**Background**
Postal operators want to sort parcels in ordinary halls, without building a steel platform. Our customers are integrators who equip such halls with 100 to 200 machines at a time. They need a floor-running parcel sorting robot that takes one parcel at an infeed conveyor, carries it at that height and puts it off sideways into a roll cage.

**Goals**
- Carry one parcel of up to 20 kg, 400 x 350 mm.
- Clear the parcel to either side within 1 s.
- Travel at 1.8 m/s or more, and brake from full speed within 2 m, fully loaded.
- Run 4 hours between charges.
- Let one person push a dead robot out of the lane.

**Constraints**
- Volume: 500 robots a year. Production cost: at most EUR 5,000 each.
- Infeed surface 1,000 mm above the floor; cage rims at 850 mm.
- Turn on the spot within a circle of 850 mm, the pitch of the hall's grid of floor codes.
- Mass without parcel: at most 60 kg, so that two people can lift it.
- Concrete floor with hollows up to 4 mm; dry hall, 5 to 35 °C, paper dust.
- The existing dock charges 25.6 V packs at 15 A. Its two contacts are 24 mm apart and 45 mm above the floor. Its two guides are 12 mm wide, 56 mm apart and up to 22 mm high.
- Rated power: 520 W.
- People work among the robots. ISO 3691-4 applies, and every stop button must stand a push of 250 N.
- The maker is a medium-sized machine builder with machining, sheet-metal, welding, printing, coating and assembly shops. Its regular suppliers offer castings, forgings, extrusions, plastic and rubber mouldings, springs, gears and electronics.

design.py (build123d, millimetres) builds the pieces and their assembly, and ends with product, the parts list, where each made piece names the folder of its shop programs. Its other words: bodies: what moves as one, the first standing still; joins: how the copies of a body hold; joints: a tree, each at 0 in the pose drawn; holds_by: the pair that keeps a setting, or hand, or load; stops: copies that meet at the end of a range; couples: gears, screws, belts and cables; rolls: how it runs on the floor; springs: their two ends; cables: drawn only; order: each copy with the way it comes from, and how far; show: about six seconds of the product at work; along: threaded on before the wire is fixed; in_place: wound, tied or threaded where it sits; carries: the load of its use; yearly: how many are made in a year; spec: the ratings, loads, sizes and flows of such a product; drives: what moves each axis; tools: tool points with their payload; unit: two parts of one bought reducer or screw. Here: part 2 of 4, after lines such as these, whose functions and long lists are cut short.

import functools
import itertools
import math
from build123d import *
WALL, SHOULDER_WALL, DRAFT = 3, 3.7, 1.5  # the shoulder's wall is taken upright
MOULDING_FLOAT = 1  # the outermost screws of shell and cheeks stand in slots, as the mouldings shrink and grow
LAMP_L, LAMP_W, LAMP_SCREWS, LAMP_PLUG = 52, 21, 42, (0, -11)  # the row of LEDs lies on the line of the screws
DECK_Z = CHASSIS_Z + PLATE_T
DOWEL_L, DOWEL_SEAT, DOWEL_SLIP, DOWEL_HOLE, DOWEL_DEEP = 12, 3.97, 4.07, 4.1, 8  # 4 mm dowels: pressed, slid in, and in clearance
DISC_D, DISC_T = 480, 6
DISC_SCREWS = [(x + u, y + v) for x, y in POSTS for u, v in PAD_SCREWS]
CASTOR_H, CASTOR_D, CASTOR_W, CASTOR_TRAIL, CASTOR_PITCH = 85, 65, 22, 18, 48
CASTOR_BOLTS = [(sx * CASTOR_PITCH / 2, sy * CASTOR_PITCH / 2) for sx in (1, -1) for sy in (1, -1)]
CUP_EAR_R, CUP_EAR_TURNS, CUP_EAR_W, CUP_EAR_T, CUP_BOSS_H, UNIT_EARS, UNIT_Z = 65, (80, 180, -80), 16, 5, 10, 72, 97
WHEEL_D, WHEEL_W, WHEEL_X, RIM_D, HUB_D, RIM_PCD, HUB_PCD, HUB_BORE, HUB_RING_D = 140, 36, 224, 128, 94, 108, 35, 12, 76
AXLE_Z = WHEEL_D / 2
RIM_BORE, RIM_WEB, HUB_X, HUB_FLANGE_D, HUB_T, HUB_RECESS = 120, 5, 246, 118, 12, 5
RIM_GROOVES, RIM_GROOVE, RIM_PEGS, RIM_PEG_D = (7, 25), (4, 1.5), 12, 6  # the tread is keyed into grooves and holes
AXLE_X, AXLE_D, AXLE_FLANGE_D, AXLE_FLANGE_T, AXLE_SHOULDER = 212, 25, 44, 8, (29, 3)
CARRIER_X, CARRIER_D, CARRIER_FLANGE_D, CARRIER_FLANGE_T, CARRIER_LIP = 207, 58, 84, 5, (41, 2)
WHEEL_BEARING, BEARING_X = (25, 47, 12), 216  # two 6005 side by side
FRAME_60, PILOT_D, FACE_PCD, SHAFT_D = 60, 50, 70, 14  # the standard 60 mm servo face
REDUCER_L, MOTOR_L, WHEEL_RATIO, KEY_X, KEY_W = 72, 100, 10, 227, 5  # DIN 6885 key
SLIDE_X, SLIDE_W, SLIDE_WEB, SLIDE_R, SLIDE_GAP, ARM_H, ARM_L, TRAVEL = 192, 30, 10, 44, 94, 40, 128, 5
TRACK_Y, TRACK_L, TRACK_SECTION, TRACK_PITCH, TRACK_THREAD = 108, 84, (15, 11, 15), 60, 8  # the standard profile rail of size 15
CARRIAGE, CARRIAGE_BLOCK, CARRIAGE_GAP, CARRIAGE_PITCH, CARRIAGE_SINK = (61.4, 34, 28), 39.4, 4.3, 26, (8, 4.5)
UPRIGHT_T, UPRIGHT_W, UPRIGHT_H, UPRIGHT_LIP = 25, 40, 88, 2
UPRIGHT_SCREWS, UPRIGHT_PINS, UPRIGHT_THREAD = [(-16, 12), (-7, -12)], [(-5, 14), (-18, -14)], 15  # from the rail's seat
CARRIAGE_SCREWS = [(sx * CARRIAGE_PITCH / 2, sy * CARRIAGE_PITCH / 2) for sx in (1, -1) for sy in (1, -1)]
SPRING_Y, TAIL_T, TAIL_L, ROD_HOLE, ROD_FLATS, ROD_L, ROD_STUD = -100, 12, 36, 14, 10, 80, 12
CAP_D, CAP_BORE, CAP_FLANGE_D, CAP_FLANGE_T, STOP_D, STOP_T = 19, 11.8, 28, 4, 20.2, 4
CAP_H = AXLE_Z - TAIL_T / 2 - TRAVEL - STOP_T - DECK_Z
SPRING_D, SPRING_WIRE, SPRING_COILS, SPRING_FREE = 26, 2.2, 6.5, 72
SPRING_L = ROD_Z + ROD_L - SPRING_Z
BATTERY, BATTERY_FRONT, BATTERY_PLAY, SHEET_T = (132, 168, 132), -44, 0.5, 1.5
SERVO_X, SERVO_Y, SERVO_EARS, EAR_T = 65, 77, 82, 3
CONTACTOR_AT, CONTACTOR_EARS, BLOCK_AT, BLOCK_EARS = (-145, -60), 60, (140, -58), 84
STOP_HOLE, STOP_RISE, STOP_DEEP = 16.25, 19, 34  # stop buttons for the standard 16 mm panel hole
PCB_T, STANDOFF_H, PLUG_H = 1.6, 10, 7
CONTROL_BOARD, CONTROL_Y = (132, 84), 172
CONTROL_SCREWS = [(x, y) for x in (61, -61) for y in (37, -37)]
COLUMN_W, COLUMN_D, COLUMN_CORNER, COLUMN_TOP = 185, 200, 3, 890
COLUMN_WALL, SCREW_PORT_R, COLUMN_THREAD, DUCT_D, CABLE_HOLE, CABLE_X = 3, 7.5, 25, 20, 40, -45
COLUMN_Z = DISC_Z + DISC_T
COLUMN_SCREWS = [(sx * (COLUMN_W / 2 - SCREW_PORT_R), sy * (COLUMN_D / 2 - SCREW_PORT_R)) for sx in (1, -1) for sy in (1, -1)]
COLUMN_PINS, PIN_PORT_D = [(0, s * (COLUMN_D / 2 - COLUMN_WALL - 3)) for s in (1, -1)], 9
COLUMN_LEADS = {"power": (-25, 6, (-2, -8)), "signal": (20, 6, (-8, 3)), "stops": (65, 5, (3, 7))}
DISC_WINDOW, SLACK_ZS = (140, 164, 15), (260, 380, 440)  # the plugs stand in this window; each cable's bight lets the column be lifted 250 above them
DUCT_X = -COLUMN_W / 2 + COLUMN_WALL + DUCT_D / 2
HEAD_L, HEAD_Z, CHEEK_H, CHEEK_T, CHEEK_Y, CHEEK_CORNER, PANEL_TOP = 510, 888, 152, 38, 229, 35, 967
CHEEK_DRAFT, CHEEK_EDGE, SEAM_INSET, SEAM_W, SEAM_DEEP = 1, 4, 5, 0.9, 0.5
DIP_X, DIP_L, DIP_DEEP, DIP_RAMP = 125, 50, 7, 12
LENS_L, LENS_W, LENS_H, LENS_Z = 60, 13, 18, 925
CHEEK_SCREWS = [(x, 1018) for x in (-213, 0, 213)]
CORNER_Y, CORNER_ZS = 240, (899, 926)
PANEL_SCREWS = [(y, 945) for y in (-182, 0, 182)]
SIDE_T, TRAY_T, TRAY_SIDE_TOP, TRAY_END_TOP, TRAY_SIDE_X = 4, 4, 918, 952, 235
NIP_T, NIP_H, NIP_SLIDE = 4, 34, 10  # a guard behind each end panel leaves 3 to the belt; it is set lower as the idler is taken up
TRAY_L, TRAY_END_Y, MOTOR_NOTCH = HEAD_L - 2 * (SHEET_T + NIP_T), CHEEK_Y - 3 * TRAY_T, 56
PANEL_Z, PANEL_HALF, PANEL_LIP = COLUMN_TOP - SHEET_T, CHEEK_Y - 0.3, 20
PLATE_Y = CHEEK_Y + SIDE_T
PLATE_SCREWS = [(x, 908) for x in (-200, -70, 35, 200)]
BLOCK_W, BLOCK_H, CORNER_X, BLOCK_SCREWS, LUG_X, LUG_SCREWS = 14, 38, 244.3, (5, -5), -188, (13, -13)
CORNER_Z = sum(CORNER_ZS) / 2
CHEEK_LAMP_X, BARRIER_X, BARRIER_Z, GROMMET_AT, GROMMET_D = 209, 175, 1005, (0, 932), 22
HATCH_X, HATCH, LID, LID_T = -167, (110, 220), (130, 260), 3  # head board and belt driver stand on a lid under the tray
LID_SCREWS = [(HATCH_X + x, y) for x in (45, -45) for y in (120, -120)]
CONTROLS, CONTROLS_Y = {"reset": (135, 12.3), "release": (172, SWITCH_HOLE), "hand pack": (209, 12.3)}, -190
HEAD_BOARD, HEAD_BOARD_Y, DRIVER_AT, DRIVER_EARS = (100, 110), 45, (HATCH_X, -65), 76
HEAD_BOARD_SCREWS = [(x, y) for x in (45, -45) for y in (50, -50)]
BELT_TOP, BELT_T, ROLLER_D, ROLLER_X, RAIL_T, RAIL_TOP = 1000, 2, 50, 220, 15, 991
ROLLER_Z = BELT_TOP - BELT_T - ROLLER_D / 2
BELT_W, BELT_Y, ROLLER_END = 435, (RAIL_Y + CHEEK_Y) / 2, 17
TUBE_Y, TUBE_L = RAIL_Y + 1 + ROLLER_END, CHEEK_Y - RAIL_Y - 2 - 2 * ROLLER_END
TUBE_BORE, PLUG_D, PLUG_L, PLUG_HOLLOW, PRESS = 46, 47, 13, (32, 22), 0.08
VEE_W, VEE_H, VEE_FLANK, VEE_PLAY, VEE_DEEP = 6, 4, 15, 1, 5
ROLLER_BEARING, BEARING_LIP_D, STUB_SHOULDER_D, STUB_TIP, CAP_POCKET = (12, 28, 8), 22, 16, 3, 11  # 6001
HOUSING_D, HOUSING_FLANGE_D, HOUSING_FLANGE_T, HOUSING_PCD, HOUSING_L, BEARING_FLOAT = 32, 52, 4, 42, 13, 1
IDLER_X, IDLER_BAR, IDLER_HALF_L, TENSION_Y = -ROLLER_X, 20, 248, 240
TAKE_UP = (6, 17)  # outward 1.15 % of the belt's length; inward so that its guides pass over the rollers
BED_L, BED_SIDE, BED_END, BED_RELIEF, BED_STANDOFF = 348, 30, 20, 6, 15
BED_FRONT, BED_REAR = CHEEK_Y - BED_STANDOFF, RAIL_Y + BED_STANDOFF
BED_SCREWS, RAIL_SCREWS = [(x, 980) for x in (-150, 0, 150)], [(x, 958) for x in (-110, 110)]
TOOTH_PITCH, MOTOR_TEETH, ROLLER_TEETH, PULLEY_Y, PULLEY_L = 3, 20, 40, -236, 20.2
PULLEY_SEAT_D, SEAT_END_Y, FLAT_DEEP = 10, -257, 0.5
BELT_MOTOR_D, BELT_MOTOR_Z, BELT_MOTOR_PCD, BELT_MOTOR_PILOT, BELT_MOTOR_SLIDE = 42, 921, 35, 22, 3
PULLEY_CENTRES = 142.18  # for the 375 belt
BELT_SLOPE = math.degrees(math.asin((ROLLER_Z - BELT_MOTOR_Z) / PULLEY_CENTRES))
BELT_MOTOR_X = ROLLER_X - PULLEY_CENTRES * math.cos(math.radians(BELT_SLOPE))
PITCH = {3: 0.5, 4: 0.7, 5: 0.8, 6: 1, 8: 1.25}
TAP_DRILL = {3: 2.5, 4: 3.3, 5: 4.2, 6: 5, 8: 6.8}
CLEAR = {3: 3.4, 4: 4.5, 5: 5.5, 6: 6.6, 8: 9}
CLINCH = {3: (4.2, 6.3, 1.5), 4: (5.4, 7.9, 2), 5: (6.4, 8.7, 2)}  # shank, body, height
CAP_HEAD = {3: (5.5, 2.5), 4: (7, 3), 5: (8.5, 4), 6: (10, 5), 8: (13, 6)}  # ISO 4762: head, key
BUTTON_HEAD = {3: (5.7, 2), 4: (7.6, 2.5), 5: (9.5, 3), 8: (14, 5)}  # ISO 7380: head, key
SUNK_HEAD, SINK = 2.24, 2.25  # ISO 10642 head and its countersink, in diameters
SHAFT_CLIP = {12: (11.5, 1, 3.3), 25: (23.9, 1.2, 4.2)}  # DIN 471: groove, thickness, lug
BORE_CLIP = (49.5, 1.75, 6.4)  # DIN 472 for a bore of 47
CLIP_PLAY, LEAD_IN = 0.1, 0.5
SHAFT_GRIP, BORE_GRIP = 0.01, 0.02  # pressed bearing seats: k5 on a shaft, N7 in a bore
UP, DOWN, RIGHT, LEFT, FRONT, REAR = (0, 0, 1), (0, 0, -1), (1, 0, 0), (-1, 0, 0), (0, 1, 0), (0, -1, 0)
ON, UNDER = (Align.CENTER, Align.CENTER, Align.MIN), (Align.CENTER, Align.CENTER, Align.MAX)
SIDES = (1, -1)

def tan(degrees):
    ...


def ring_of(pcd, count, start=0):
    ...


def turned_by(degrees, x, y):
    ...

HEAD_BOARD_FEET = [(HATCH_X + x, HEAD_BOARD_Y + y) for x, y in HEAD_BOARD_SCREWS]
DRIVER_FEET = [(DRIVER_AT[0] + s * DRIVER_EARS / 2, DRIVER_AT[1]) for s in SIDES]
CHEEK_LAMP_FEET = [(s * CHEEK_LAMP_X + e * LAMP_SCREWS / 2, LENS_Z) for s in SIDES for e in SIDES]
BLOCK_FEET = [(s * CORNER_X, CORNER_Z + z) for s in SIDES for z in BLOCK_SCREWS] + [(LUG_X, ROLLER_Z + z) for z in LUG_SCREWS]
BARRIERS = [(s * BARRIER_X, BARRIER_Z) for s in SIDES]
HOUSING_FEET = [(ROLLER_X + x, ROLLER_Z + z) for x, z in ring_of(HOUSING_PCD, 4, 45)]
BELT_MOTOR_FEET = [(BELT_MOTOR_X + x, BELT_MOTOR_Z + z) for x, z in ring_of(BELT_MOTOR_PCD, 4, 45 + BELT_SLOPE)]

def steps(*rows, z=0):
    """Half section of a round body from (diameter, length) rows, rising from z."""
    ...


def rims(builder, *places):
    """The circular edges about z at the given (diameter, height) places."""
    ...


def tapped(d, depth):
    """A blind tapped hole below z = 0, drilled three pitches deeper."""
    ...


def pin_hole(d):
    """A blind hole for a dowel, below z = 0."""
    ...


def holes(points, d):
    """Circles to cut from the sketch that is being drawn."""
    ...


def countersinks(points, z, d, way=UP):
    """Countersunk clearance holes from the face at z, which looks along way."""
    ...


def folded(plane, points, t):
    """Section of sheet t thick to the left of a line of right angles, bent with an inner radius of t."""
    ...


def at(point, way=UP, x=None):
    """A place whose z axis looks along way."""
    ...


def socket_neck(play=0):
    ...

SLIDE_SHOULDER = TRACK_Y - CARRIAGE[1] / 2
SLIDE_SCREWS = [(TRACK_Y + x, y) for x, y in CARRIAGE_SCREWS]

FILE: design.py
def make_wheel_slide():
    """x is forward and z outward, from the axle's line on the inner face. Turned over, it serves on the other side."""
    deep = SLIDE_W - SLIDE_WEB
    with BuildPart() as slide:
        with BuildSketch() as side:
            Circle(SLIDE_R)
            Rectangle(ARM_L, ARM_H, align=(Align.MIN, Align.CENTER))
            root = Vector(SPRING_Y + TAIL_L / 2 + 4, TAIL_T / 2)
            touch = root.normalized().rotate(Axis.Z, -math.degrees(math.acos(SLIDE_R / root.length))) * SLIDE_R
            Polygon(touch, root, (root.X, -root.Y), (touch.X, -touch.Y), align=None)
            with Locations((SPRING_Y + 5, 0)):
                Rectangle(TAIL_L + 10, TAIL_T)
            fillet(side.vertices().filter_by(lambda p: abs(p.X - root.X) < 0.01 or abs(abs(p.Y) - ARM_H / 2) < 0.01 and p.X < SLIDE_R), 10)
            fillet(side.vertices().group_by(Axis.X)[0] + side.vertices().group_by(Axis.X)[-1], 2)
            holes([(0, 0)], CARRIER_D)
            holes(ring_of(FACE_PCD, 4, 45), CLEAR[5])
        extrude(amount=SLIDE_W)
        Box(SLIDE_GAP, 3 * SLIDE_R, deep, align=ON, mode=Mode.SUBTRACT)
        with Locations((SLIDE_SHOULDER, 0, 0)):  # the carriage lies against this shoulder
            Box(ARM_L, 2 * ARM_H, deep, align=(Align.MIN, Align.CENTER, Align.MIN), mode=Mode.SUBTRACT)
        chamfer(rims(slide, (CARRIER_D, deep)), LEAD_IN)
        with Locations(*[(x, y, SLIDE_W) for x, y in SLIDE_SCREWS]):
            CounterBoreHole(CLEAR[4] / 2, CARRIAGE_SINK[0] / 2, CARRIAGE_SINK[1])
        with Locations(at((SPRING_Y, 0, SLIDE_W / 2), FRONT)):
            Hole(ROD_HOLE / 2)
    return slide.part


TRACK_GROOVE, TRACK_SCREWS = TRACK_SECTION[0] + 0.05, [AXLE_Z - DECK_Z + s * TRACK_PITCH / 2 for s in SIDES]


def make_upright():
    """Holds the profile rail in a groove whose floor is on x = 0; two dowels in its foot set the wheel's toe."""
    with BuildPart() as upright:
        with Locations((UPRIGHT_LIP, 0, 0)):
            Box(UPRIGHT_T, UPRIGHT_W, UPRIGHT_H, align=(Align.MAX, Align.CENTER, Align.MIN))
        Box(UPRIGHT_LIP, TRACK_GROOVE, UPRIGHT_H, align=(Align.MIN, Align.CENTER, Align.MIN), mode=Mode.SUBTRACT)
        with Locations(*[at((0, 0, z), RIGHT) for z in TRACK_SCREWS]):
            Hole(CLEAR[5] / 2)
        with Locations(*[at((x, y, 0), DOWN) for x, y in UPRIGHT_SCREWS]):
            add(tapped(6, UPRIGHT_THREAD), mode=Mode.SUBTRACT)
        with Locations(*[at((x, y, 0), DOWN) for x, y in UPRIGHT_PINS]):
            add(pin_hole(DOWEL_SLIP), mode=Mode.SUBTRACT)
    return upright.part


def make_spring_cap():
    """One on each end of the rod: the upper seats the spring, and both carry a rubber stop."""
    with BuildPart() as cap:
        revolve(steps((CAP_FLANGE_D, CAP_FLANGE_T), (CAP_D, CAP_H - CAP_FLANGE_T)), Axis.Z)
        with Locations((0, 0, CAP_H)):
            CounterBoreHole(CLEAR[6] / 2, CAP_BORE / 2, CAP_H - CAP_FLANGE_T)
        chamfer(rims(cap, (CAP_FLANGE_D, 0), (CAP_D, CAP_H), (CAP_BORE, CAP_H)), LEAD_IN)
    return cap.part


def tube(outside, bore, length):
    with BuildPart() as ring:
        Cylinder(outside / 2, length, align=ON)
        Hole(bore / 2)
    return ring.part


def make_stop_washer():
    return tube(STOP_D, CAP_BORE, STOP_T)


def make_wheel_spring():
    return tube(SPRING_D, SPRING_D - 2 * SPRING_WIRE, SPRING_L)


CARRIER_SEAT = BEARING_X + 2 * WHEEL_BEARING[2] - CARRIER_X
CARRIER_L = CARRIER_SEAT + CARRIER_LIP[1]
CARRIER_GROOVE = BEARING_X - CARRIER_X - BORE_CLIP[1] - CLIP_PLAY


def make_bearing_carrier():
    barrel, bore = CARRIER_D - 0.04, WHEEL_BEARING[1]
    with BuildPart() as carrier:
        revolve(steps((CARRIER_FLANGE_D, CARRIER_FLANGE_T), (barrel, CARRIER_L - CARRIER_FLANGE_T)), Axis.Z)
        revolve(steps((PILOT_D + 0.03, 3.5), (bore, CARRIER_SEAT - 3.5), CARRIER_LIP), Axis.Z, mode=Mode.SUBTRACT)
        revolve(steps((BORE_CLIP[0], BORE_CLIP[1] + CLIP_PLAY), z=CARRIER_GROOVE), Axis.Z, mode=Mode.SUBTRACT)
        chamfer(rims(carrier, (CARRIER_FLANGE_D, 0), (PILOT_D + 0.03, 0), (bore, 3.5), (barrel, CARRIER_L)), LEAD_IN)
        with PolarLocations(FACE_PCD / 2, 4, 45):
            Hole(CLEAR[5] / 2)
    return carrier.part


AXLE_SEAT = BEARING_X + 2 * WHEEL_BEARING[2] - AXLE_X
AXLE_L = AXLE_SEAT + AXLE_SHOULDER[1] + AXLE_FLANGE_T
AXLE_GROOVE = BEARING_X - AXLE_X - SHAFT_CLIP[AXLE_D][1] - CLIP_PLAY
KEYWAY = SHAFT_D / 2 + 2.3


def make_wheel_axle():
    groove, clip, _ = SHAFT_CLIP[AXLE_D]
    seat, flange = AXLE_D + SHAFT_GRIP, AXLE_FLANGE_D - 0.04
    with BuildPart() as axle:
        revolve(steps((seat, AXLE_GROOVE), (groove, clip + CLIP_PLAY), (seat, 2 * WHEEL_BEARING[2]), AXLE_SHOULDER, (flange, AXLE_FLANGE_T)), Axis.Z)
        Hole(SHAFT_D / 2)
        chamfer(rims(axle, (seat, 0), (SHAFT_D, 0), (flange, AXLE_L)), LEAD_IN)
        Box(KEYWAY, KEY_W, AXLE_L, align=(Align.MIN, Align.CENTER, Align.MIN), mode=Mode.SUBTRACT)
        with PolarLocations(HUB_PCD / 2, 6):
            Hole(2.5)
    return axle.part


HUB_FLANGE_T = WHEEL_X + WHEEL_W - RIM_WEB - HUB_X


def make_wheel_hub():
    spigot = HUB_D - 0.06
    with BuildPart() as hub:
        revolve(steps((HUB_FLANGE_D, HUB_FLANGE_T), (spigot, HUB_T - HUB_FLANGE_T), (HUB_RING_D, 0.5), (AXLE_FLANGE_D + 6, 0.5)), Axis.Z)
        revolve(steps((AXLE_FLANGE_D, HUB_RECESS), (HUB_BORE, HUB_T + 1 - HUB_RECESS)), Axis.Z, mode=Mode.SUBTRACT)
        chamfer(rims(hub, (HUB_FLANGE_D, 0), (AXLE_FLANGE_D, 0), (spigot, HUB_T)), LEAD_IN)
        with PolarLocations(HUB_PCD / 2, 6):
            Hole(CLEAR[5] / 2)
        with PolarLocations(RIM_PCD / 2, 6):
            Hole(2.5)
    return hub.part


def tread_keys():
    """What the tread fills of the rim: two grooves hold it along the axle, and pegs round it."""
    width, deep = RIM_GROOVE
    with BuildPart() as keys:
        with Locations(*[at((x, y, WHEEL_W / 2), (x, y, 0)) for x, y in ring_of(RIM_D, RIM_PEGS)]):
            Cylinder(RIM_PEG_D / 2, 2 * (RIM_D - RIM_BORE))
        with Locations(*[(0, 0, z) for z in RIM_GROOVES]):
            add(tube(RIM_D, RIM_D - 2 * deep, width))
        add(tube(RIM_D, RIM_BORE, WHEEL_W), mode=Mode.INTERSECT)
    return keys.part


def make_wheel_rim():
    """Its outside is blasted and primed for the tread"""
    with BuildPart() as rim:
        Cylinder(RIM_D / 2, WHEEL_W, align=ON)
        revolve(steps((RIM_BORE, WHEEL_W - RIM_WEB), (HUB_D, RIM_WEB)), Axis.Z, mode=Mode.SUBTRACT)
        chamfer(rims(rim, (RIM_BORE, 0), (HUB_D, WHEEL_W - RIM_WEB)), LEAD_IN)
        countersinks(ring_of(RIM_PCD, 6), WHEEL_W, 5)
        add(tread_keys(), mode=Mode.SUBTRACT)
    return rim.part


def make_tyre():
    with BuildPart() as tyre:
        with BuildSketch(Plane.XZ) as section:
            with BuildLine():
                tread = ThreePointArc((WHEEL_D / 2 - 1, 0), (WHEEL_D / 2, WHEEL_W / 2), (WHEEL_D / 2 - 1, WHEEL_W))
                Polyline(tread @ 1, (RIM_D / 2, WHEEL_W), (RIM_D / 2, 0), tread @ 0)
            make_face()
            fillet(section.vertices().group_by(Axis.X)[-1], 2)
        revolve(axis=Axis.Z)
        add(tread_keys())
    return tyre.part


# ---------------------------------------------------------------- column

def make_foot_disc():
    with BuildPart() as disc:
        with BuildSketch():
            Circle(DISC_D / 2)
            holes(COLUMN_SCREWS, CLEAR[8])
            holes(COLUMN_PINS, DOWEL_HOLE)
            RectangleRounded(*DISC_WINDOW, mode=Mode.SUBTRACT)
        extrude(amount=DISC_T)
        countersinks(DISC_SCREWS, DISC_T, 6)
    return disc.part


def column_section():
    """An extruded box with an open screw port in each corner, two beads for dowels, and an open duct that guides the cables."""
    with BuildSketch() as section:
        RectangleRounded(COLUMN_W, COLUMN_D, COLUMN_CORNER)
        Rectangle(COLUMN_W - 2 * COLUMN_WALL, COLUMN_D - 2 * COLUMN_WALL, mode=Mode.SUBTRACT)
        with Locations(*COLUMN_SCREWS):
            RectangleRounded(2 * SCREW_PORT_R - 1, 2 * SCREW_PORT_R - 1, 3)
        holes(COLUMN_SCREWS, TAP_DRILL[8])
        with Locations(*COLUMN_PINS):
            Circle(PIN_PORT_D / 2)
        for x, y in COLUMN_SCREWS:
            with Locations(Location((x, y), math.degrees(math.atan2(-y / abs(y), -x / abs(x))))):
                Rectangle(2 * SCREW_PORT_R, 3, align=(Align.MIN, Align.CENTER), mode=Mode.SUBTRACT)
        with Locations((DUCT_X, 0)):
            Circle(DUCT_D / 2 + 2.5)
            Circle(DUCT_D / 2, mode=Mode.SUBTRACT)
            Rectangle(DUCT_D, 0.6 * DUCT_D, align=(Align.MIN, Align.CENTER), mode=Mode.SUBTRACT)
    return section.sketch


def make_column():
    length = COLUMN_TOP - COLUMN_Z
    with BuildPart() as column:
        extrude(column_section(), amount=length, dir=UP)
        with Locations(*[(x, y, z) for x, y in COLUMN_SCREWS for z in (0, length - COLUMN_THREAD)]):
            Cylinder(4, COLUMN_THREAD, align=ON, mode=Mode.SUBTRACT)
        with Locations(*[at((x, y, z), way) for x, y in COLUMN_PINS for z, way in ((0, DOWN), (length, UP))]):
            add(pin_hole(DOWEL_SEAT), mode=Mode.SUBTRACT)
    return column.part


# ---------------------------------------------------------------- head

def cheek_outline(plane, inset=0, hand=1):
    """A cheek from the side, with the dip for its stop button toward hand."""
    top, half = HEAD_Z + CHEEK_H - inset, HEAD_L / 2 - inset
    shift = inset * math.tan(math.atan2(DIP_DEEP, DIP_RAMP) / 2)
    near, far = DIP_X - DIP_L / 2 - shift, DIP_X + DIP_L / 2 + shift
    corners = [(-half, HEAD_Z + inset), (half, HEAD_Z + inset), (half, top), (far + DIP_RAMP, top), (far, top - DIP_DEEP), (near, top - DIP_DEEP), (near - DIP_RAMP, top), (-half, top)]
    with BuildSketch(plane) as outline:
        Polygon(*[(hand * x, z) for x, z in corners[::hand]], align=None)
        for (x, z), r in zip(corners, (6 - inset, 6 - inset, CHEEK_CORNER - inset, 12 - inset, 8 + inset, 8 + inset, 12 - inset, CHEEK_CORNER - inset)):
            fillet(outline.vertices().sort_by_distance((hand * x, z))[0], r)
    return outline.sketch


@functools.cache
def cheek_body(inset=0, past=0):
    """The rear cheek as one solid, or what lies inset under its skin; its open side is on y = 0."""
    with BuildPart() as body:
        extrude(cheek_outline(Plane.XZ.offset(-past), inset - past * tan(CHEEK_DRAFT)), amount=CHEEK_T + past - inset, taper=CHEEK_DRAFT)
        fillet(body.faces().sort_by(Axis.Y)[0].edges(), CHEEK_EDGE - inset)
    return body.part


@functools.cache
def cheek_room():
    """All that is hollow inside a cheek."""
    boss = CHEEK_T - SIDE_T
    with BuildPart() as room:
        add(cheek_body(WALL, 2))
        for x, z in CHEEK_SCREWS:  # bosses for heat-set inserts
            with Locations(at((x, -SIDE_T, z), REAR)):
                Cone(4.5, 4.5 + boss * tan(0.75), boss, align=ON, mode=Mode.SUBTRACT)
                Cylinder(2.5, 9, align=ON)
                Cone(2.3, 2.3 - boss * tan(0.75), boss - WALL, align=ON)
    return room.part


@functools.cache
def cheek_lamp_windows():
    with BuildPart() as windows:
        with BuildSketch(Plane.XZ.offset(CHEEK_T - LENS_W)):
            with Locations(*[(s * HEAD_L / 2, LENS_Z) for s in SIDES]):
                Rectangle(2 * LENS_L + 0.6, LENS_H + 0.6)
        extrude(amount=LENS_W + 1, taper=-0.5)
    return windows.part


@functools.cache
def cheek_seam():
    """A fine line round the outer face."""
    with BuildPart() as seam:
        with BuildSketch(Plane.XZ.offset(CHEEK_T)):
            add(cheek_outline(Plane.XY, SEAM_INSET))
            add(cheek_outline(Plane.XY, SEAM_INSET + SEAM_W), mode=Mode.SUBTRACT)
        extrude(amount=-SEAM_DEEP)
    return seam.part


DIP_TILT = Pos(DIP_X, 0, HEAD_Z + CHEEK_H - DIP_DEEP) * Rot(X=CHEEK_DRAFT) * Pos(0, -CHEEK_T / 2, 0)


@functools.cache
def cheek_moulding():
    with BuildPart() as cheek:
        add(cheek_body())
        add(cheek_room(), mode=Mode.SUBTRACT)
        add(cheek_lamp_windows(), mode=Mode.SUBTRACT)
        add(cheek_seam(), mode=Mode.SUBTRACT)
    return cheek.part


def make_cheek():
    with BuildPart() as cheek:
        add(cheek_moulding())
        with Locations(DIP_TILT):
            Hole(STOP_HOLE / 2, 2 * WALL)
        with Locations(*[at((0, CHEEK_Y - CORNER_Y, z), RIGHT) for z in CORNER_ZS]):
            Hole(CLEAR[4] / 2)
    return cheek.part


def make_cheek_lens():
    """Lies with its outer corner at the origin; turned over, it serves at the other end."""
    with BuildPart() as lens:
        with BuildSketch() as flat:
            Rectangle(LENS_L - 0.5, LENS_W, align=(Align.MAX, Align.MIN))
            fillet(flat.vertices().sort_by_distance((0, 0))[0], CHEEK_EDGE)
        extrude(amount=LENS_H / 2, both=True)
    return lens.part


def side_plate(hand):
    """The black plate inside a cheek, flat in x and z, with what front and rear share."""
    with BuildSketch() as flat:
        add(cheek_outline(Plane.XY, WALL + 0.5, hand))
        left, middle, right = CHEEK_SCREWS
        holes([middle, *BED_SCREWS], CLEAR[4])
        with Locations(left, right):
            SlotCenterToCenter(MOULDING_FLOAT, CLEAR[4], mode=Mode.SUBTRACT)
        holes(PLATE_SCREWS, CLEAR[5])
        holes(CHEEK_LAMP_FEET, 3)
        holes(BARRIERS, 8)
        holes([GROMMET_AT], GROMMET_D)
        add(idler_slot(), mode=Mode.SUBTRACT)
    return flat.sketch


def idler_slot():
    with BuildSketch() as slot:
        with Locations((IDLER_X + (TAKE_UP[1] - TAKE_UP[0]) / 2, ROLLER_Z)):
            SlotCenterToCenter(sum(TAKE_UP), ROLLER_BEARING[0] + 0.5)
    return slot.sketch


def make_front_plate():
    with BuildPart() as plate:
        with BuildSketch():
            add(side_plate(-1))
            holes([(ROLLER_X, ROLLER_Z)], HOUSING_D)
            holes(HOUSING_FEET, 3)
        extrude(amount=SIDE_T)
        countersinks(BLOCK_FEET, SIDE_T, 4)
    return plate.part


def make_rear_plate():
    with BuildPart() as plate:
        with BuildSketch():
            add(side_plate(1))
            holes([(ROLLER_X, ROLLER_Z)], BEARING_LIP_D)
            holes(RAIL_SCREWS, CLEAR[4])
            with Locations((BELT_MOTOR_X, BELT_MOTOR_Z)):  # the motor slides to tension its belt
                SlotCenterToCenter(BELT_MOTOR_SLIDE, BELT_MOTOR_PILOT + 0.3, rotation=BELT_SLOPE, mode=Mode.SUBTRACT)
            with Locations(*BELT_MOTOR_FEET):
                SlotCenterToCenter(BELT_MOTOR_SLIDE, CLEAR[4], rotation=BELT_SLOPE, mode=Mode.SUBTRACT)
        extrude(amount=SIDE_T)
        countersinks(BLOCK_FEET, 0, 4, DOWN)
    return plate.part


def make_rail():
    """Flat in x and z like the plates; its upper face lies against the rear plate and takes the drive roller's bearing."""
    lobe = ROLLER_D / 2 + BELT_T + 0.5
    with BuildPart() as rail:
        with BuildSketch() as flat:
            with Locations((0, ROLLER_Z)):
                SlotCenterToCenter(2 * ROLLER_X, 2 * lobe)
            with Locations((0, RAIL_TOP)):
                Trapezoid(2 * ROLLER_X - 60, 12, 150, align=(Align.CENTER, Align.MIN), mode=Mode.SUBTRACT)
            fillet(flat.vertices().filter_by(lambda v: abs(v.X) < ROLLER_X - 1), 12)
            holes(BED_SCREWS, CLEAR[4])
            holes(RAIL_SCREWS, 4)
            holes([(ROLLER_X, ROLLER_Z)], BEARING_LIP_D)
            add(idler_slot(), mode=Mode.SUBTRACT)
        extrude(amount=RAIL_T)
        with Locations((ROLLER_X, ROLLER_Z, RAIL_T)):
            Cylinder(ROLLER_BEARING[1] / 2, ROLLER_BEARING[2], align=UNDER, mode=Mode.SUBTRACT)
            Cone(ROLLER_BEARING[1] / 2, ROLLER_BEARING[1] / 2 + LEAD_IN, LEAD_IN, align=UNDER, mode=Mode.SUBTRACT)
    return rail.part


def tray_openings():
    with BuildSketch() as openings:
        for points, d in ((COLUMN_SCREWS, CLEAR[8]), (COLUMN_PINS, DOWEL_HOLE + 0.1), ([(CABLE_X, 0)], CABLE_HOLE), (LID_SCREWS, CLINCH[4][0])):
            with Locations(*points):
                Circle(d / 2)
        for x, d in CONTROLS.values():
            with Locations((x, CONTROLS_Y)):
                Circle(d / 2)
        with Locations((HATCH_X, 0)):
            RectangleRounded(*HATCH, 8)
    return openings.sketch


def make_head_tray():
    half, side, end = TRAY_L / 2, TRAY_SIDE_TOP - COLUMN_TOP, TRAY_END_TOP - COLUMN_TOP
    with BuildPart() as tray:
        extrude(folded(Plane.XZ, [(-half, end), (-half, 0), (half, 0), (half, end)], TRAY_T), amount=TRAY_END_Y, both=True)
        extrude(folded(Plane.YZ, [(-CHEEK_Y, side), (-CHEEK_Y, 0), (CHEEK_Y, 0), (CHEEK_Y, side)], TRAY_T), amount=TRAY_SIDE_X, both=True)
        with Locations((BELT_MOTOR_X, -CHEEK_Y, 0)):  # the belt motor passes here
            Box(MOTOR_NOTCH, 2 * (CHEEK_Y - TRAY_END_Y), 3 * side, mode=Mode.SUBTRACT)
        extrude(tray_openings(), amount=TRAY_T, dir=UP, mode=Mode.SUBTRACT)
        with Locations(*[at((x, 0, z - COLUMN_TOP), FRONT) for x, z in PLATE_SCREWS]):
            Hole(CLINCH[5][0] / 2)
        with Locations(*[at((0, y, z - COLUMN_TOP), RIGHT) for y, z in PANEL_SCREWS]):
            Hole(CLINCH[3][0] / 2)
    return tray.part


LID_TAPPED = {3: HEAD_BOARD_FEET + DRIVER_FEET}

def make_head_lid():
    """It hangs on the slack of its leads while they are plugged in."""
    with BuildPart() as lid:
        with BuildSketch():
            with Locations((HATCH_X, 0)):
                RectangleRounded(*LID, 8)
            holes(LID_SCREWS, CLEAR[4])
            for d, points in LID_TAPPED.items():
                holes(points, d)
        extrude(amount=LID_T)
    return lid.part


def make_end_panel():
    """Its lower edge turns in under the tray; the outer face is on x = 0."""
    with BuildPart() as panel:
        extrude(folded(Plane.XZ, [(-PANEL_LIP, PANEL_Z), (0, PANEL_Z), (0, PANEL_TOP)], SHEET_T), amount=PANEL_HALF, both=True)
        with Locations(*[at((0, y, z), RIGHT) for y, z in PANEL_SCREWS]):
            Hole(CLEAR[3] / 2)
    return panel.part


def make_nip_guard():
    """Flat in y and z; the panel's screws clamp it to the tray. Its square upper edge keeps fingers out of the gap at the roller."""
    with BuildPart() as guard:
        with BuildSketch() as flat:
            with Locations((0, PANEL_TOP)):
                Rectangle(2 * PANEL_HALF, NIP_H, align=(Align.CENTER, Align.MAX))
            fillet(flat.vertices(), 1)
            with Locations(*[(y, z + NIP_SLIDE / 2) for y, z in PANEL_SCREWS]):
                SlotCenterToCenter(NIP_SLIDE, NIP_T, rotation=90, mode=Mode.SUBTRACT)
        extrude(amount=NIP_T)
    return guard.part


BED_Z = BELT_TOP - BELT_T


def make_slider_bed():
    """Its sliding face is on z = 0; the belt's guides pass on either side of it."""
    half = BED_L / 2
    with BuildPart() as bed:
        extrude(folded(Plane.XZ.offset(BED_RELIEF - BED_FRONT), [(half, -BED_END), (half, 0), (-half, 0), (-half, -BED_END)], SHEET_T), amount=BED_FRONT - BED_REAR - 2 * BED_RELIEF, dir=REAR)
        extrude(folded(Plane.YZ, [(BED_FRONT, -BED_SIDE), (BED_FRONT, 0), (BED_REAR, 0), (BED_REAR, -BED_SIDE)], SHEET_T), amount=half - BED_RELIEF, both=True)
        with Locations(*[at((x, 0, z - BED_Z), FRONT) for x, z in BED_SCREWS]):
            Hole(CLINCH[4][0] / 2)
    return bed.part


def block(along_x, d, along_y):
    with BuildPart() as bar:
        Box(BLOCK_W, BLOCK_W, BLOCK_H)
        with Locations(*[at((0, 0, z), RIGHT) for z in along_x]):
            Hole(d / 2)
        with Locations(*[at((0, 0, z), FRONT) for z in along_y]):
            Hole(2)
    return bar.part


def make_corner_block():
    return block([z - CORNER_Z for z in CORNER_ZS], 4, BLOCK_SCREWS)


def make_tension_lug():
    return block([0], CLEAR[6], LUG_SCREWS)


def make_roller_tube():
    with BuildPart() as roller:
        Cylinder(ROLLER_D / 2, TUBE_L, align=ON)
        revolve(steps((PLUG_D, PLUG_L + 1), (TUBE_BORE, TUBE_L - 2 * PLUG_L - 2), (PLUG_D, PLUG_L + 1)), Axis.Z, mode=Mode.SUBTRACT)
        chamfer(rims(roller, (PLUG_D, 0), (PLUG_D, TUBE_L)), 0.3)
    return roller.part


def roller_end():
    """A plug that is pressed into the tube, whose end is at z = 0, and a flange with the groove for the belt's guide."""
    with BuildPart() as end:
        revolve(steps((PLUG_D + PRESS, PLUG_L), (ROLLER_D, ROLLER_END), z=-PLUG_L), Axis.Z)
        chamfer(rims(end, (PLUG_D + PRESS, -PLUG_L), (ROLLER_D, ROLLER_END)), LEAD_IN)
        with BuildSketch(Plane.XZ):
            with Locations((ROLLER_D / 2 - VEE_DEEP / 2, ROLLER_END / 2)):
                Trapezoid(VEE_W + VEE_PLAY, VEE_DEEP, 90 - VEE_FLANK, rotation=90)
        revolve(axis=Axis.Z, mode=Mode.SUBTRACT)
    return end.part


ROLLER_REAR, ROLLER_FRONT = TUBE_Y - ROLLER_END, TUBE_Y + TUBE_L + ROLLER_END
DRIVE_SHOULDER = ROLLER_REAR + CHEEK_Y - ROLLER_BEARING[2]
DRIVE_SEAT = -SEAT_END_Y - CHEEK_Y - SIDE_T
TAIL_SHOULDER = PLATE_Y + HOUSING_L - SIDE_T - 2 - BEARING_FLOAT - ROLLER_BEARING[2] - ROLLER_FRONT
STUB_SEAT_D, BEARING_BORE, IDLER_D, FLAT_L = ROLLER_BEARING[0] + SHAFT_GRIP, ROLLER_BEARING[1] - BORE_GRIP, ROLLER_BEARING[0] - 0.01, 12


def make_drive_stub():
    """The tube's end is at z = 0."""
    d, width = STUB_SEAT_D, ROLLER_BEARING[2]
    groove, clip, _ = SHAFT_CLIP[ROLLER_BEARING[0]]
    tip = TUBE_Y - SEAT_END_Y
    with BuildPart() as stub:
        add(roller_end())
        revolve(steps(PLUG_HOLLOW, z=-PLUG_L), Axis.Z, mode=Mode.SUBTRACT)
        revolve(steps((STUB_SHOULDER_D, DRIVE_SHOULDER), (d, width), (groove, clip + CLIP_PLAY), (d, SIDE_T - clip - CLIP_PLAY), (PULLEY_SEAT_D - 0.01, DRIVE_SEAT), z=ROLLER_END), Axis.Z)
        chamfer(rims(stub, (PULLEY_SEAT_D - 0.01, tip), (d, tip - DRIVE_SEAT)), LEAD_IN)
        with Locations((PULLEY_SEAT_D / 2 - FLAT_DEEP, 0, tip)):  # a flat for the pulley's set screw
            Box(2, PULLEY_SEAT_D, FLAT_L, align=(Align.MIN, Align.CENTER, Align.MAX), mode=Mode.SUBTRACT)
    return stub.part


def make_tail_stub():
    """Its bearing is held by a shoulder and a circlip, and floats in the housing."""
    d, width = STUB_SEAT_D, ROLLER_BEARING[2]
    groove, clip, _ = SHAFT_CLIP[ROLLER_BEARING[0]]
    with BuildPart() as stub:
        add(roller_end())
        revolve(steps(PLUG_HOLLOW, z=-PLUG_L), Axis.Z, mode=Mode.SUBTRACT)
        revolve(steps((STUB_SHOULDER_D, TAIL_SHOULDER), (d, width), (groove, clip + CLIP_PLAY), (d, STUB_TIP), z=ROLLER_END), Axis.Z)
        chamfer(stub.edges().group_by(Axis.Z)[-1], LEAD_IN)
    return stub.part


def make_idler_cap():
    with BuildPart() as cap:
        add(roller_end())
        with Locations((0, 0, ROLLER_END)):
            CounterBoreHole(BEARING_LIP_D / 2, BEARING_BORE / 2, CAP_POCKET)
        chamfer(rims(cap, (BEARING_BORE, ROLLER_END)), LEAD_IN)
    return cap.part


IDLER_BEARINGS = (ROLLER_REAR + CAP_POCKET - ROLLER_BEARING[2], ROLLER_FRONT - CAP_POCKET)  # their rear faces
IDLER_GROOVES = (IDLER_BEARINGS[0] - SHAFT_CLIP[12][1] - CLIP_PLAY, IDLER_BEARINGS[1] + ROLLER_BEARING[2])
IDLER_ENDS = (IDLER_HALF_L + IDLER_BEARINGS[0] + ROLLER_BEARING[2] + 1, IDLER_HALF_L - IDLER_BEARINGS[1] + 1)  # turned down, rear and front


def make_idler_shaft():
    """z is the robot's y."""
    d = ROLLER_BEARING[0]
    groove, clip, _ = SHAFT_CLIP[d]
    with BuildPart() as shaft:
        rear, front = IDLER_ENDS
        revolve(steps((IDLER_D, rear), (IDLER_BAR, 2 * IDLER_HALF_L - rear - front), (IDLER_D, front), z=-IDLER_HALF_L), Axis.Z)
        chamfer(rims(shaft, (IDLER_D, -IDLER_HALF_L), (IDLER_D, IDLER_HALF_L)), LEAD_IN)
        with Locations(*[(0, 0, z) for z in IDLER_GROOVES]):
            add(tube(d + 2, groove, clip + CLIP_PLAY), mode=Mode.SUBTRACT)
        with Locations(*[at((0, 0, s * TENSION_Y), RIGHT) for s in SIDES]):
            Hole(3)
    return shaft.part


def make_bearing_housing():
    """z = 0 is the inner face of the front plate."""
    spigot = HOUSING_D - 0.3
    with BuildPart() as housing:
        revolve(steps((spigot, SIDE_T), (HOUSING_FLANGE_D, HOUSING_FLANGE_T), (HOUSING_D + 2, HOUSING_L - SIDE_T - HOUSING_FLANGE_T)), Axis.Z)
        revolve(steps((ROLLER_BEARING[1], HOUSING_L - 2), (BEARING_LIP_D, 2)), Axis.Z, mode=Mode.SUBTRACT)
        chamfer(rims(housing, (spigot, 0), (ROLLER_BEARING[1], 0), (HOUSING_D + 2, HOUSING_L)), LEAD_IN)
        with PolarLocations(HOUSING_PCD / 2, 4, 45):
            Hole(CLEAR[3] / 2)
    return housing.part


# ---------------------------------------------------------------- circuit boards, bare

def board(size, screws, middle=(0, 0)):
    with BuildPart() as laminate:
        with BuildSketch():
            with Locations(middle):
                Rectangle(*size)
            holes(screws, 3.2)
        extrude(amount=PCB_T)
    return laminate.part


def make_control_board():
    return board(CONTROL_BOARD, CONTROL_SCREWS)


def make_head_board():
    return board(HEAD_BOARD, HEAD_BOARD_SCREWS)


LAMP_MIDDLE = (0, 6 - LAMP_W / 2)


def make_lamp_board():
    return board((LAMP_L, LAMP_W), [(s * LAMP_SCREWS / 2, 0) for s in SIDES], LAMP_MIDDLE)


# ---------------------------------------------------------------- bought fasteners, bearings and bushes

@functools.cache
def make_screw(kind, d, length):
    with BuildPart() as screw:
        with BuildSketch(Plane.XZ):
            tip = [(0, -length), (0.4 * d, -length), (d / 2, 0.1 * d - length)]
            if kind == "ISO4762":
                (head, key), top = CAP_HEAD[d], d
                Polygon(*tip, (d / 2, 0), (head / 2, 0), (head / 2, 0.9 * top), (0.45 * head, top), (0, top), align=None)
            elif kind == "ISO7380":
                (head, key), top = BUTTON_HEAD[d], 0.55 * d
                with BuildLine():
                    Polyline((0.25 * head, top), (0, top), *tip, (d / 2, 0), (head / 2, 0), (head / 2, 0.15 * top))
                    RadiusArc((head / 2, 0.15 * top), (0.25 * head, top), -0.6 * head)
                make_face()
            elif kind == "ISO10642":
                head, key, top = SUNK_HEAD * d, 2 * d / 3, 0
                Polygon(*tip, (d / 2, (d - head) / 2), (head / 2, 0), (0, 0), align=None)
            else:  # ISO 4026 set screw, ISO 4017 bolt
                key, top = d / 2, 0
                Polygon(*tip, (d / 2, 0), (0, 0), align=None)
        revolve(axis=Axis.Z)
        with BuildSketch(Plane.XY.offset(top)):
            RegularPolygon(CAP_HEAD[d][0] / 2 if kind == "ISO4017" else key / 2, 6, major_radius=False)
        if kind == "ISO4017":
            extrude(amount=4)
        else:
            extrude(amount=-0.36 * d, mode=Mode.SUBTRACT)
    return screw.part


@functools.cache
def make_nut(d, flats, height):
    with BuildPart() as nut:
        with BuildSketch():
            RegularPolygon(flats / 2, 6, major_radius=False)
            Circle(d / 2, mode=Mode.SUBTRACT)
        extrude(amount=height)
    return nut.part


@functools.cache
def make_clinch_nut(d):
    shank, body, height = CLINCH[d]
    with BuildPart() as nut:
        revolve(steps((shank, 0.9), (body, height), z=-0.9), Axis.Z)
        Hole(d / 2)
    return nut.part


def make_insert():
    with BuildPart() as insert:
        Cylinder(2.5, 8, align=UNDER)
        Hole(2)
    return insert.part


@functools.cache
def make_standoff(d, flats, height, stud):
    relief = 1.5 * PITCH[d]
    with BuildPart() as standoff:
        Cylinder(0.59 * flats, height, align=ON)
        chamfer(standoff.edges().filter_by(GeomType.CIRCLE), 0.08 * flats)
        with BuildSketch():
            RegularPolygon(flats / 2, 6, major_radius=False, rotation=30)
        extrude(amount=height, mode=Mode.INTERSECT)
        revolve(steps((d, 2 * d), z=height - 2 * d), Axis.Z, mode=Mode.SUBTRACT)
        revolve(steps((d, stud - relief), (d - 1.3 * PITCH[d], relief), z=-stud), Axis.Z)
        chamfer(standoff.edges().group_by(Axis.Z)[0], 0.6 * PITCH[d])
    return standoff.part


def make_dowel():
    with BuildPart() as dowel:
        Cylinder(2, DOWEL_L, align=ON)
        chamfer(dowel.edges().filter_by(GeomType.CIRCLE), 0.4)
    return dowel.part


@functools.cache
def make_bearing_ring(size, outer):
    bore, outside, width = size
    split = bore + 0.32 * (outside - bore)
    seat = outside if outer else bore
    with BuildPart() as ring:
        add(tube(outside, split + 0.5, width) if outer else tube(split, bore, width))
        chamfer(rims(ring, (seat, 0), (seat, width)), 0.3)
    return ring.part


@functools.cache
def make_shaft_clip(d):
    groove, t, lug = SHAFT_CLIP[d]
    with BuildPart() as clip:
        with BuildSketch():
            with Locations((0, 0.13 * lug)):
                Circle(groove / 2 + 0.55 * lug)
            Rectangle(3 * lug, groove, align=(Align.CENTER, Align.MAX))
            Circle(groove / 2 + lug, mode=Mode.INTERSECT)
            Circle(groove / 2, mode=Mode.SUBTRACT)
            Rectangle(0.9 * lug, groove + lug, align=(Align.CENTER, Align.MAX), mode=Mode.SUBTRACT)
            holes([turned_by(s * math.degrees(math.asin(lug / (groove / 2 + lug / 2))), 0, -groove / 2 - lug / 2) for s in SIDES], 0.45 * lug)
        extrude(amount=t)
    return clip.part


def make_bore_clip():
    groove, t, lug = BORE_CLIP
    with BuildPart() as clip:
        with BuildSketch():
            Circle(groove / 2)
            with Locations((0, -0.9)):
                Circle(groove / 2 - 3.5, mode=Mode.SUBTRACT)
            with Locations(*[turned_by(s * 19, 0, lug / 2 - groove / 2 + 0.2) for s in SIDES]):
                Circle(lug / 2 - 0.1)
                Circle(1.25, mode=Mode.SUBTRACT)
            Rectangle(7.3, groove, align=(Align.CENTER, Align.MAX), mode=Mode.SUBTRACT)
        extrude(amount=t)
    return clip.part


def track_section(play=0):
    width, waist, height = TRACK_SECTION
    w, n = width / 2 + play, waist / 2 + play
    with BuildSketch(Plane.YZ) as section:
        half = [(w, -play), (w, 0.45 * height), (n, 0.58 * height), (n, 0.68 * height), (w, 0.8 * height), (w, height + play)]
        Polygon(*half, *[(-y, z) for y, z in half[::-1]], align=None)
    return section.sketch


TRACK_HOLES = [(s * TRACK_PITCH / 2, 0) for s in SIDES]


def make_track():
    """Runs along x, with its underside on z = 0."""
    with BuildPart() as track:
        extrude(track_section(), amount=TRACK_L / 2, both=True)
        with Locations(*TRACK_HOLES):
            Cylinder(2.5, TRACK_THREAD, align=ON, mode=Mode.SUBTRACT)
    return track.part


def make_carriage():
    length, width, height = CARRIAGE
    with BuildPart() as carriage:
        with Locations((0, 0, CARRIAGE_GAP)):
            Box(CARRIAGE_BLOCK, width, height - CARRIAGE_GAP, align=ON)
            Box(length, width - 1, height - CARRIAGE_GAP - 1, align=ON)  # end caps
        extrude(track_section(0.15), amount=length / 2, both=True, mode=Mode.SUBTRACT)
        with Locations(*[(x, y, height) for x, y in CARRIAGE_SCREWS]):
            Hole(2, 5)
    return carriage.part


LUG_T, LUG_L = 0.8, 21.5


def make_cable_lug():
    """A ring terminal; its wire leaves along x."""
    with BuildPart() as lug:
        with BuildSketch():
            Circle(6)
            Rectangle(11, 3.4, align=(Align.MIN, Align.CENTER))
            Circle(3.2, mode=Mode.SUBTRACT)
        extrude(amount=LUG_T)
        with Locations(at((10.5, 0, 2), RIGHT)):
            Cylinder(2.4, LUG_L - 10.5, align=ON)
    return lug.part


def make_key():
    with BuildPart() as key:
        with BuildSketch():
            SlotOverall(20, KEY_W)
        extrude(amount=KEY_W)
    return key.part


def grommet_body(hole, panel):
    """The smaller lip is pushed through the hole."""
    with BuildPart() as body:
        lip, flange = 1.08 * hole, hole + 4
        revolve(steps((lip, 2), (hole, panel), (flange, 2), z=-panel - 2), Axis.Z)
        fillet(rims(body, (flange, 2), (lip, -panel - 2)), 0.8)
    return body.part


@functools.cache
def make_grommet(hole, bore, panel):
    with BuildPart() as grommet:
        add(grommet_body(hole, panel))
        Hole(bore / 2)
        fillet(rims(grommet, (bore, 2), (bore, -panel - 2)), 0.8)
    return grommet.part


def make_tray_grommet():
    """It grips the three cables that hang in the column, and takes their weight off the plugs."""
    with BuildPart() as grommet:
        add(grommet_body(CABLE_HOLE, TRAY_T))
        for _, d, place in COLUMN_LEADS.values():
            with Locations(place):
                Hole((d - 0.5) / 2)
    return grommet.part


# ---------------------------------------------------------------- bought drives; the output face is on z = 0

CLAMP_SCREW = at((10, 4, 13 - REDUCER_L), FRONT)


def make_reducer_housing():
    with BuildPart() as housing:
        for z, height in ((-14, 14), (-REDUCER_L, 24)):
            with BuildSketch(Plane.XY.offset(z)):
                RectangleRounded(FRAME_60, FRAME_60, 4)
                holes(ring_of(FACE_PCD, 4, 45), 5)
            extrude(amount=height)
        revolve(steps((FRAME_60 - 1, REDUCER_L), (PILOT_D, 3), z=-REDUCER_L), Axis.Z)
        revolve(steps((PILOT_D, 4), (33, 28), (48, 20), (17.1, 23), z=-REDUCER_L), Axis.Z, mode=Mode.SUBTRACT)
        with Locations(CLAMP_SCREW):  # the key reaches the clamp screw here
            Cylinder(4, FRAME_60, align=ON, mode=Mode.SUBTRACT)
    return housing.part


def make_reducer_output():
    with BuildPart() as output:
        revolve(steps((46, 18), (17, 24.5), (SHAFT_D, 30), z=-38.5), Axis.Z)
        chamfer(output.edges().sort_by(Axis.Z)[-1], LEAD_IN)
        with BuildSketch(Plane((SHAFT_D / 2 - 3, 0, KEY_X - CARRIER_X), UP, RIGHT)):
            SlotOverall(20, KEY_W)
        extrude(amount=KEY_W, mode=Mode.SUBTRACT)
    return output.part


def make_reducer_input():
    """The slit clamping hub with the sun wheel."""
    with BuildPart() as hub:
        revolve(steps((30, 26), (12, 2), z=5 - REDUCER_L), Axis.Z)
        revolve(steps((SHAFT_D, 24), z=5 - REDUCER_L), Axis.Z, mode=Mode.SUBTRACT)
        with Locations((10, 0, 5 - REDUCER_L)):
            Box(20, 1.5, 16, align=ON, mode=Mode.SUBTRACT)
        with Locations(CLAMP_SCREW):
            Cylinder(3.7, 15, align=ON, mode=Mode.SUBTRACT)
            Cylinder(CLEAR[4] / 2, 4, align=UNDER, mode=Mode.SUBTRACT)
            Cylinder(2, 20, align=UNDER, mode=Mode.SUBTRACT)
    return hub.part


MOTOR_PLUGS = {"power": -48, "brake": -69, "encoder": -90}  # along the motor, from its face


def make_wheel_motor():
    """Flange, stator, brake and encoder cap in a row; three plugs on its back (+y) look along x, either way."""
    with BuildPart() as motor:
        with BuildSketch():
            RectangleRounded(FRAME_60, FRAME_60, 4)
            holes(ring_of(FACE_PCD, 4, 45), CLEAR[5])
        extrude(amount=-7)
        for z, length in ((-7, 48), (-56, 25)):
            with BuildSketch(Plane.XY.offset(z)):
                RegularPolygon(FRAME_60 / 2 - 0.5, 8, major_radius=False, rotation=22.5)
            extrude(amount=-length)
        revolve(steps((FRAME_60 - 4, MOTOR_L), (PILOT_D, 3), z=-MOTOR_L), Axis.Z)
        fillet(rims(motor, (FRAME_60 - 4, -MOTOR_L)), 3)
        with Locations(*[(0, FRAME_60 / 2 + 4, z) for z in MOTOR_PLUGS.values()]):
            Box(24, 16, 14)
        revolve(steps((SHAFT_D + 0.1, 33), z=-30), Axis.Z, mode=Mode.SUBTRACT)
    return motor.part


def make_wheel_motor_shaft():
    with BuildPart() as shaft:
        revolve(steps((SHAFT_D, 57.5), z=-29.5), Axis.Z)
        chamfer(shaft.edges().sort_by(Axis.Z)[-1], LEAD_IN)
    return shaft.part


BELT_MOTOR_L = 140


def make_belt_motor():
    """Planetary head, brushless motor and Hall sensor cap."""
    with BuildPart() as motor:
        revolve(steps((BELT_MOTOR_D - 4, 14), (BELT_MOTOR_D, 80), (BELT_MOTOR_D - 2, 6), (BELT_MOTOR_D, 40), (BELT_MOTOR_PILOT, 2), z=-BELT_MOTOR_L), Axis.Z)
        revolve(steps((8.1, 22), z=-20), Axis.Z, mode=Mode.SUBTRACT)
        with PolarLocations(BELT_MOTOR_PCD / 2, 4, 45):
            Hole(2, 10)
    return motor.part


def make_belt_motor_shaft():
    tip = -SEAT_END_Y - CHEEK_Y
    with BuildPart() as shaft:
        revolve(steps((8, tip + 19.5), z=-19.5), Axis.Z)
        with Locations((4 - FLAT_DEEP, 0, tip)):
            Box(2, 8, 20, align=(Align.MIN, Align.CENTER, Align.MAX), mode=Mode.SUBTRACT)
    return shaft.part


PULLEY_HUB, PULLEY_FLANGE, PITCH_LINE = 7.5, 1.2, 0.38
SET_SCREW_Z = PULLEY_L - PULLEY_HUB / 2


def pitch_radius(teeth):
    return teeth * TOOTH_PITCH / (2 * math.pi)


def make_pulley(teeth, bore, hub, flanged):
    """3GT: the teeth, between two flanges or plain, then the hub with a set screw along x."""
    tip, face = pitch_radius(teeth) - PITCH_LINE, PULLEY_L - PULLEY_HUB - 2 * PULLEY_FLANGE
    with BuildPart() as pulley:
        side = (2 * tip + 4.5 if flanged else hub, PULLEY_FLANGE)
        revolve(steps(side, (2 * tip - 4, face), side, (hub, PULLEY_HUB)), Axis.Z)
        with BuildSketch(Plane.XY.offset(PULLEY_FLANGE)):
            Circle(tip)
            with PolarLocations(tip - 0.3, teeth):
                Circle(1, mode=Mode.SUBTRACT)
        extrude(amount=face)
        Hole(bore / 2)
        with Locations(at((0, 0, SET_SCREW_Z), RIGHT)):
            Cylinder(2, hub, align=ON, mode=Mode.SUBTRACT)
    return pulley.part


def loop_outline(r1, r2, centres):
    """The line round two wheels, the first at the origin and the second along x."""
    lean = math.asin((r1 - r2) / centres)
    u, v = math.sin(lean), math.cos(lean)
    with BuildSketch() as outline:
        with BuildLine():
            first = ThreePointArc((r1 * u, r1 * v), (-r1, 0), (r1 * u, -r1 * v))
            second = ThreePointArc((centres + r2 * u, -r2 * v), (centres + r2, 0), (centres + r2 * u, r2 * v))
            Line(first @ 1, second @ 0)
            Line(second @ 1, first @ 0)
        make_face()
    return outline.sketch


def make_timing_belt():
    """Its teeth are drawn on the two straight runs; on the pulleys they lie in the grooves."""
    r1, r2 = pitch_radius(MOTOR_TEETH), pitch_radius(ROLLER_TEETH)
    with BuildPart() as belt:
        with BuildSketch():
            add(loop_outline(r1 + 0.8, r2 + 0.8, PULLEY_CENTRES))
            inside = loop_outline(r1 - PITCH_LINE, r2 - PITCH_LINE, PULLEY_CENTRES)
            add(inside, mode=Mode.SUBTRACT)
            for run in inside.edges().filter_by(GeomType.LINE):
                with Locations(*[run @ (k * TOOTH_PITCH / run.length) for k in range(3, int(run.length / TOOTH_PITCH) - 2)]):
                    Circle(1)
        extrude(amount=4.5, both=True)
    return belt.part


def make_conveyor_belt():
    """With a guide welded under each edge; z = 0 is its middle."""
    centres, guide = ROLLER_X - IDLER_X, (TUBE_L + ROLLER_END) / 2
    with BuildPart() as belt:
        with BuildSketch():
            SlotCenterToCenter(centres, ROLLER_D + 2 * BELT_T)
            SlotCenterToCenter(centres, ROLLER_D, mode=Mode.SUBTRACT)
        extrude(amount=BELT_W / 2, both=True)
        path = belt.faces().sort_by(Axis.Z)[0].inner_wires()[0].translate((0, 0, BELT_W / 2))
        for s in SIDES:
            with BuildSketch(Plane.YZ):
                with Locations((ROLLER_D / 2 - VEE_H / 2, s * guide)):
                    Trapezoid(VEE_W, VEE_H, 90 - VEE_FLANK, rotation=90)
            sweep(path=path, is_frenet=False)
    return belt.part


# ---------------------------------------------------------------- bought castors; the wheel trails at -x

CASTOR_AXLE = at((-CASTOR_TRAIL, 0, CASTOR_D / 2 - CASTOR_H), FRONT, RIGHT)


def make_castor_plate():
    with BuildPart() as plate:
        with BuildSketch():
            RectangleRounded(60, 60, 5)
            holes(CASTOR_BOLTS, 6.2)
        extrude(amount=-2)
        with BuildSketch(Plane.XZ):  # upper ball race, and the king pin that is riveted under the fork
            Polygon((0, -1), (4.8, -1), (4.8, -2), (14.4, -2), (18.4, -5.6), (4, -5.6), (4, -12.2), (5.8, -12.2), (3.6, -14), (0, -14), align=None)
        revolve(axis=Axis.Z)
        Cylinder(4.8, 2, mode=Mode.SUBTRACT)
    return plate.part


def make_castor_fork():
    with BuildPart() as fork:
        with BuildSketch(Plane.YZ):
            with Locations((0, -10 - CASTOR_H)):
                RectangleRounded(29, 2 * CASTOR_H, 5)
                RectangleRounded(25, 2 * CASTOR_H - 4, 3, mode=Mode.SUBTRACT)
        extrude(amount=2 * CASTOR_D, both=True)
        with BuildSketch(Plane.XZ):
            with Locations((-CASTOR_TRAIL, CASTOR_D / 2 - CASTOR_H)):
                Circle(7.8)
            with Locations((0, -14)):
                Rectangle(40, 8)
            make_hull()
        extrude(amount=CASTOR_D, both=True, mode=Mode.INTERSECT)
        with Locations((0, 0, -10)):  # lower ball race
            Cone(20, 18.4, 4, align=ON)
            Cylinder(4.1, 24, mode=Mode.SUBTRACT)
        with Locations(CASTOR_AXLE):  # axle bolt, with its head and nut
            Cylinder(3, 38.6)
        for s in SIDES:
            with BuildSketch(Plane(CASTOR_AXLE).offset(s * 14.5)):
                RegularPolygon(4.8, 6, major_radius=False)
            extrude(amount=s * 3.9)
    return fork.part


def make_castor_wheel():
    with BuildPart() as wheel:
        with Locations(CASTOR_AXLE):
            Cylinder(CASTOR_D / 2, CASTOR_W)
        fillet(wheel.edges().filter_by(GeomType.CIRCLE), 3.2)
        with Locations(CASTOR_AXLE):
            with Locations(*[(0, 0, s * CASTOR_W / 2) for s in SIDES]):
                Cylinder(CASTOR_D / 2 - 6, 1.2, mode=Mode.SUBTRACT)
                Cylinder(CASTOR_D / 2 - 8.5, 12, mode=Mode.SUBTRACT)
            Cylinder(7.4, 24.6)
            Hole(3.1)
    return wheel.part


# ---------------------------------------------------------------- bought electrics; each stands on z = 0

def housing(size, ears, plugs, screw=4):
    """A box with two ears along x for its screws, and plugs on its top."""
    with BuildPart() as unit:
        with BuildSketch():
            RectangleRounded(*size[:2], 3)
        extrude(amount=size[2])
        chamfer(unit.edges().group_by(Axis.Z)[-1], 1)
        with BuildSketch():
            SlotCenterToCenter(ears, 10)
            holes([(ears / 2, 0), (-ears / 2, 0)], CLEAR[screw])
        extrude(amount=EAR_T)
        for x, y in plugs.values():
            with Locations((x, y, size[2])):
                Box(12, 10, UNIT_PLUG_H, align=ON)
    return unit.part


def grid(names, columns, pitch, middle=(0, 0)):
    """Named plugs in rows, from the front left."""
    rows = math.ceil(len(names) / columns)
    return {name: (middle[0] + (k % columns - (columns - 1) / 2) * pitch[0], middle[1] - (k // columns - (rows - 1) / 2) * pitch[1]) for k, name in enumerate(names)}


SERVO_SIZE, SERVO_PLUGS = (70, 76, 34), grid(("motor", "supply", "encoder", "bus in", "safety", "bus out", "speed"), 3, (22, 12), (0, 19))
COMPUTER_SIZE, COMPUTER_PLUGS = (60, 102, 28), grid(("scanner", "control", "antenna", "camera"), 1, (0, 24))
SAFETY_SIZE, SAFETY_PLUGS = (62, 100, 26), grid((
    "scanner", "brakes", "front stop", "control", "front strip", "right strip", "left drive", "rear stop", "right speed",
    "left speed", "left strip", "contactor", "right drive", "head"), 3, (19, 19))
FUSE_SIZE, FUSE_POLES = (52, 26, 14), grid(("in", "out"), 2, (24, 0))
BLOCK_SIZE, BLOCK_POLES = (72, 36, 34), grid(("plus", "left drive", "right drive", "rail", "column", "minus", "chopper"), 4, (17, 17))
CONTACTOR_H, CONTACTOR_POLES = 50, {"in": (-11, -4), "out": (11, -4), "coil": (0, 11)}
CHOPPER_SIZE, CHOPPER_PLUGS = (60, 80, 26), {"rail": (0, -25)}
DRIVER_SIZE, DRIVER_PLUGS = (64, 54, 12), {"supply": (18, -2), "bus": (-2, 16), "stop": (-20, 16), "motor": (18, -18)}
BATTERY_PLUGS = {"plus": (-52, 112), "minus": (52, 112), "charge plus": (30, 84), "charge minus": (-30, 84), "logic": (-30, 112), "bus": (30, 112)}  # x and height, on its rear face
UNIT_PLUG_H = 8


def make_servo_drive():
    return housing(SERVO_SIZE, SERVO_EARS, SERVO_PLUGS)


def make_computer():
    return housing(COMPUTER_SIZE, UNIT_EARS, COMPUTER_PLUGS)


def make_safety_controller():
    return housing(SAFETY_SIZE, UNIT_EARS, SAFETY_PLUGS)


def make_fuse_holder():
    return housing(FUSE_SIZE, UNIT_EARS, FUSE_POLES)


def make_distribution_block():
    return housing(BLOCK_SIZE, BLOCK_EARS, BLOCK_POLES)


def make_brake_chopper():
    return housing(CHOPPER_SIZE, UNIT_EARS, CHOPPER_PLUGS)


def make_belt_driver():
    return housing(DRIVER_SIZE, DRIVER_EARS, DRIVER_PLUGS, 3)


def make_contactor():
    with BuildPart() as contactor:
        add(housing((40, 30, 6), CONTACTOR_EARS, {}))
        revolve(steps((42, CONTACTOR_H)), Axis.Z)
        fillet(rims(contactor, (42, CONTACTOR_H)), 2)
        with Locations(*[(x, y, CONTACTOR_H) for x, y in CONTACTOR_POLES.values()]):
            Box(10, 10, UNIT_PLUG_H, align=ON)
    return contactor.part


def make_battery():
    length, width, height = BATTERY
    with BuildPart() as battery:
        with BuildSketch():
            RectangleRounded(length, width, 4)
        extrude(amount=height)
        chamfer(battery.edges().group_by(Axis.Z)[-1] + battery.edges().group_by(Axis.Z)[0], 2)
        with Locations(*[at((x, -width / 2, z), REAR) for x, z in BATTERY_PLUGS.values()]):
            Cylinder(6, UNIT_PLUG_H, align=ON)
    return battery.part


SOCKET_FLANGE, SOCKET_BACK, SOCKET_DEEP, COLUMN_PLUG_L = (20, 4), 19, 8.5, 55  # M12 to IEC 61076-2
COLUMN_PLUG_Z = SOCKET_FLANGE[1] - SOCKET_DEEP


def make_column_socket():
    """z = 0 is the seat of its flange; a nut holds it from below."""
    with BuildPart() as socket:
        revolve(steps((10, SOCKET_BACK), SOCKET_FLANGE, z=-SOCKET_BACK), Axis.Z)
        extrude(socket_neck(), amount=SOCKET_BACK - 4, dir=DOWN)
        chamfer(rims(socket, SOCKET_FLANGE), 0.4)
        revolve(steps((12, SOCKET_DEEP + 0.5), z=COLUMN_PLUG_Z - 0.5), Axis.Z, mode=Mode.SUBTRACT)
    return socket.part
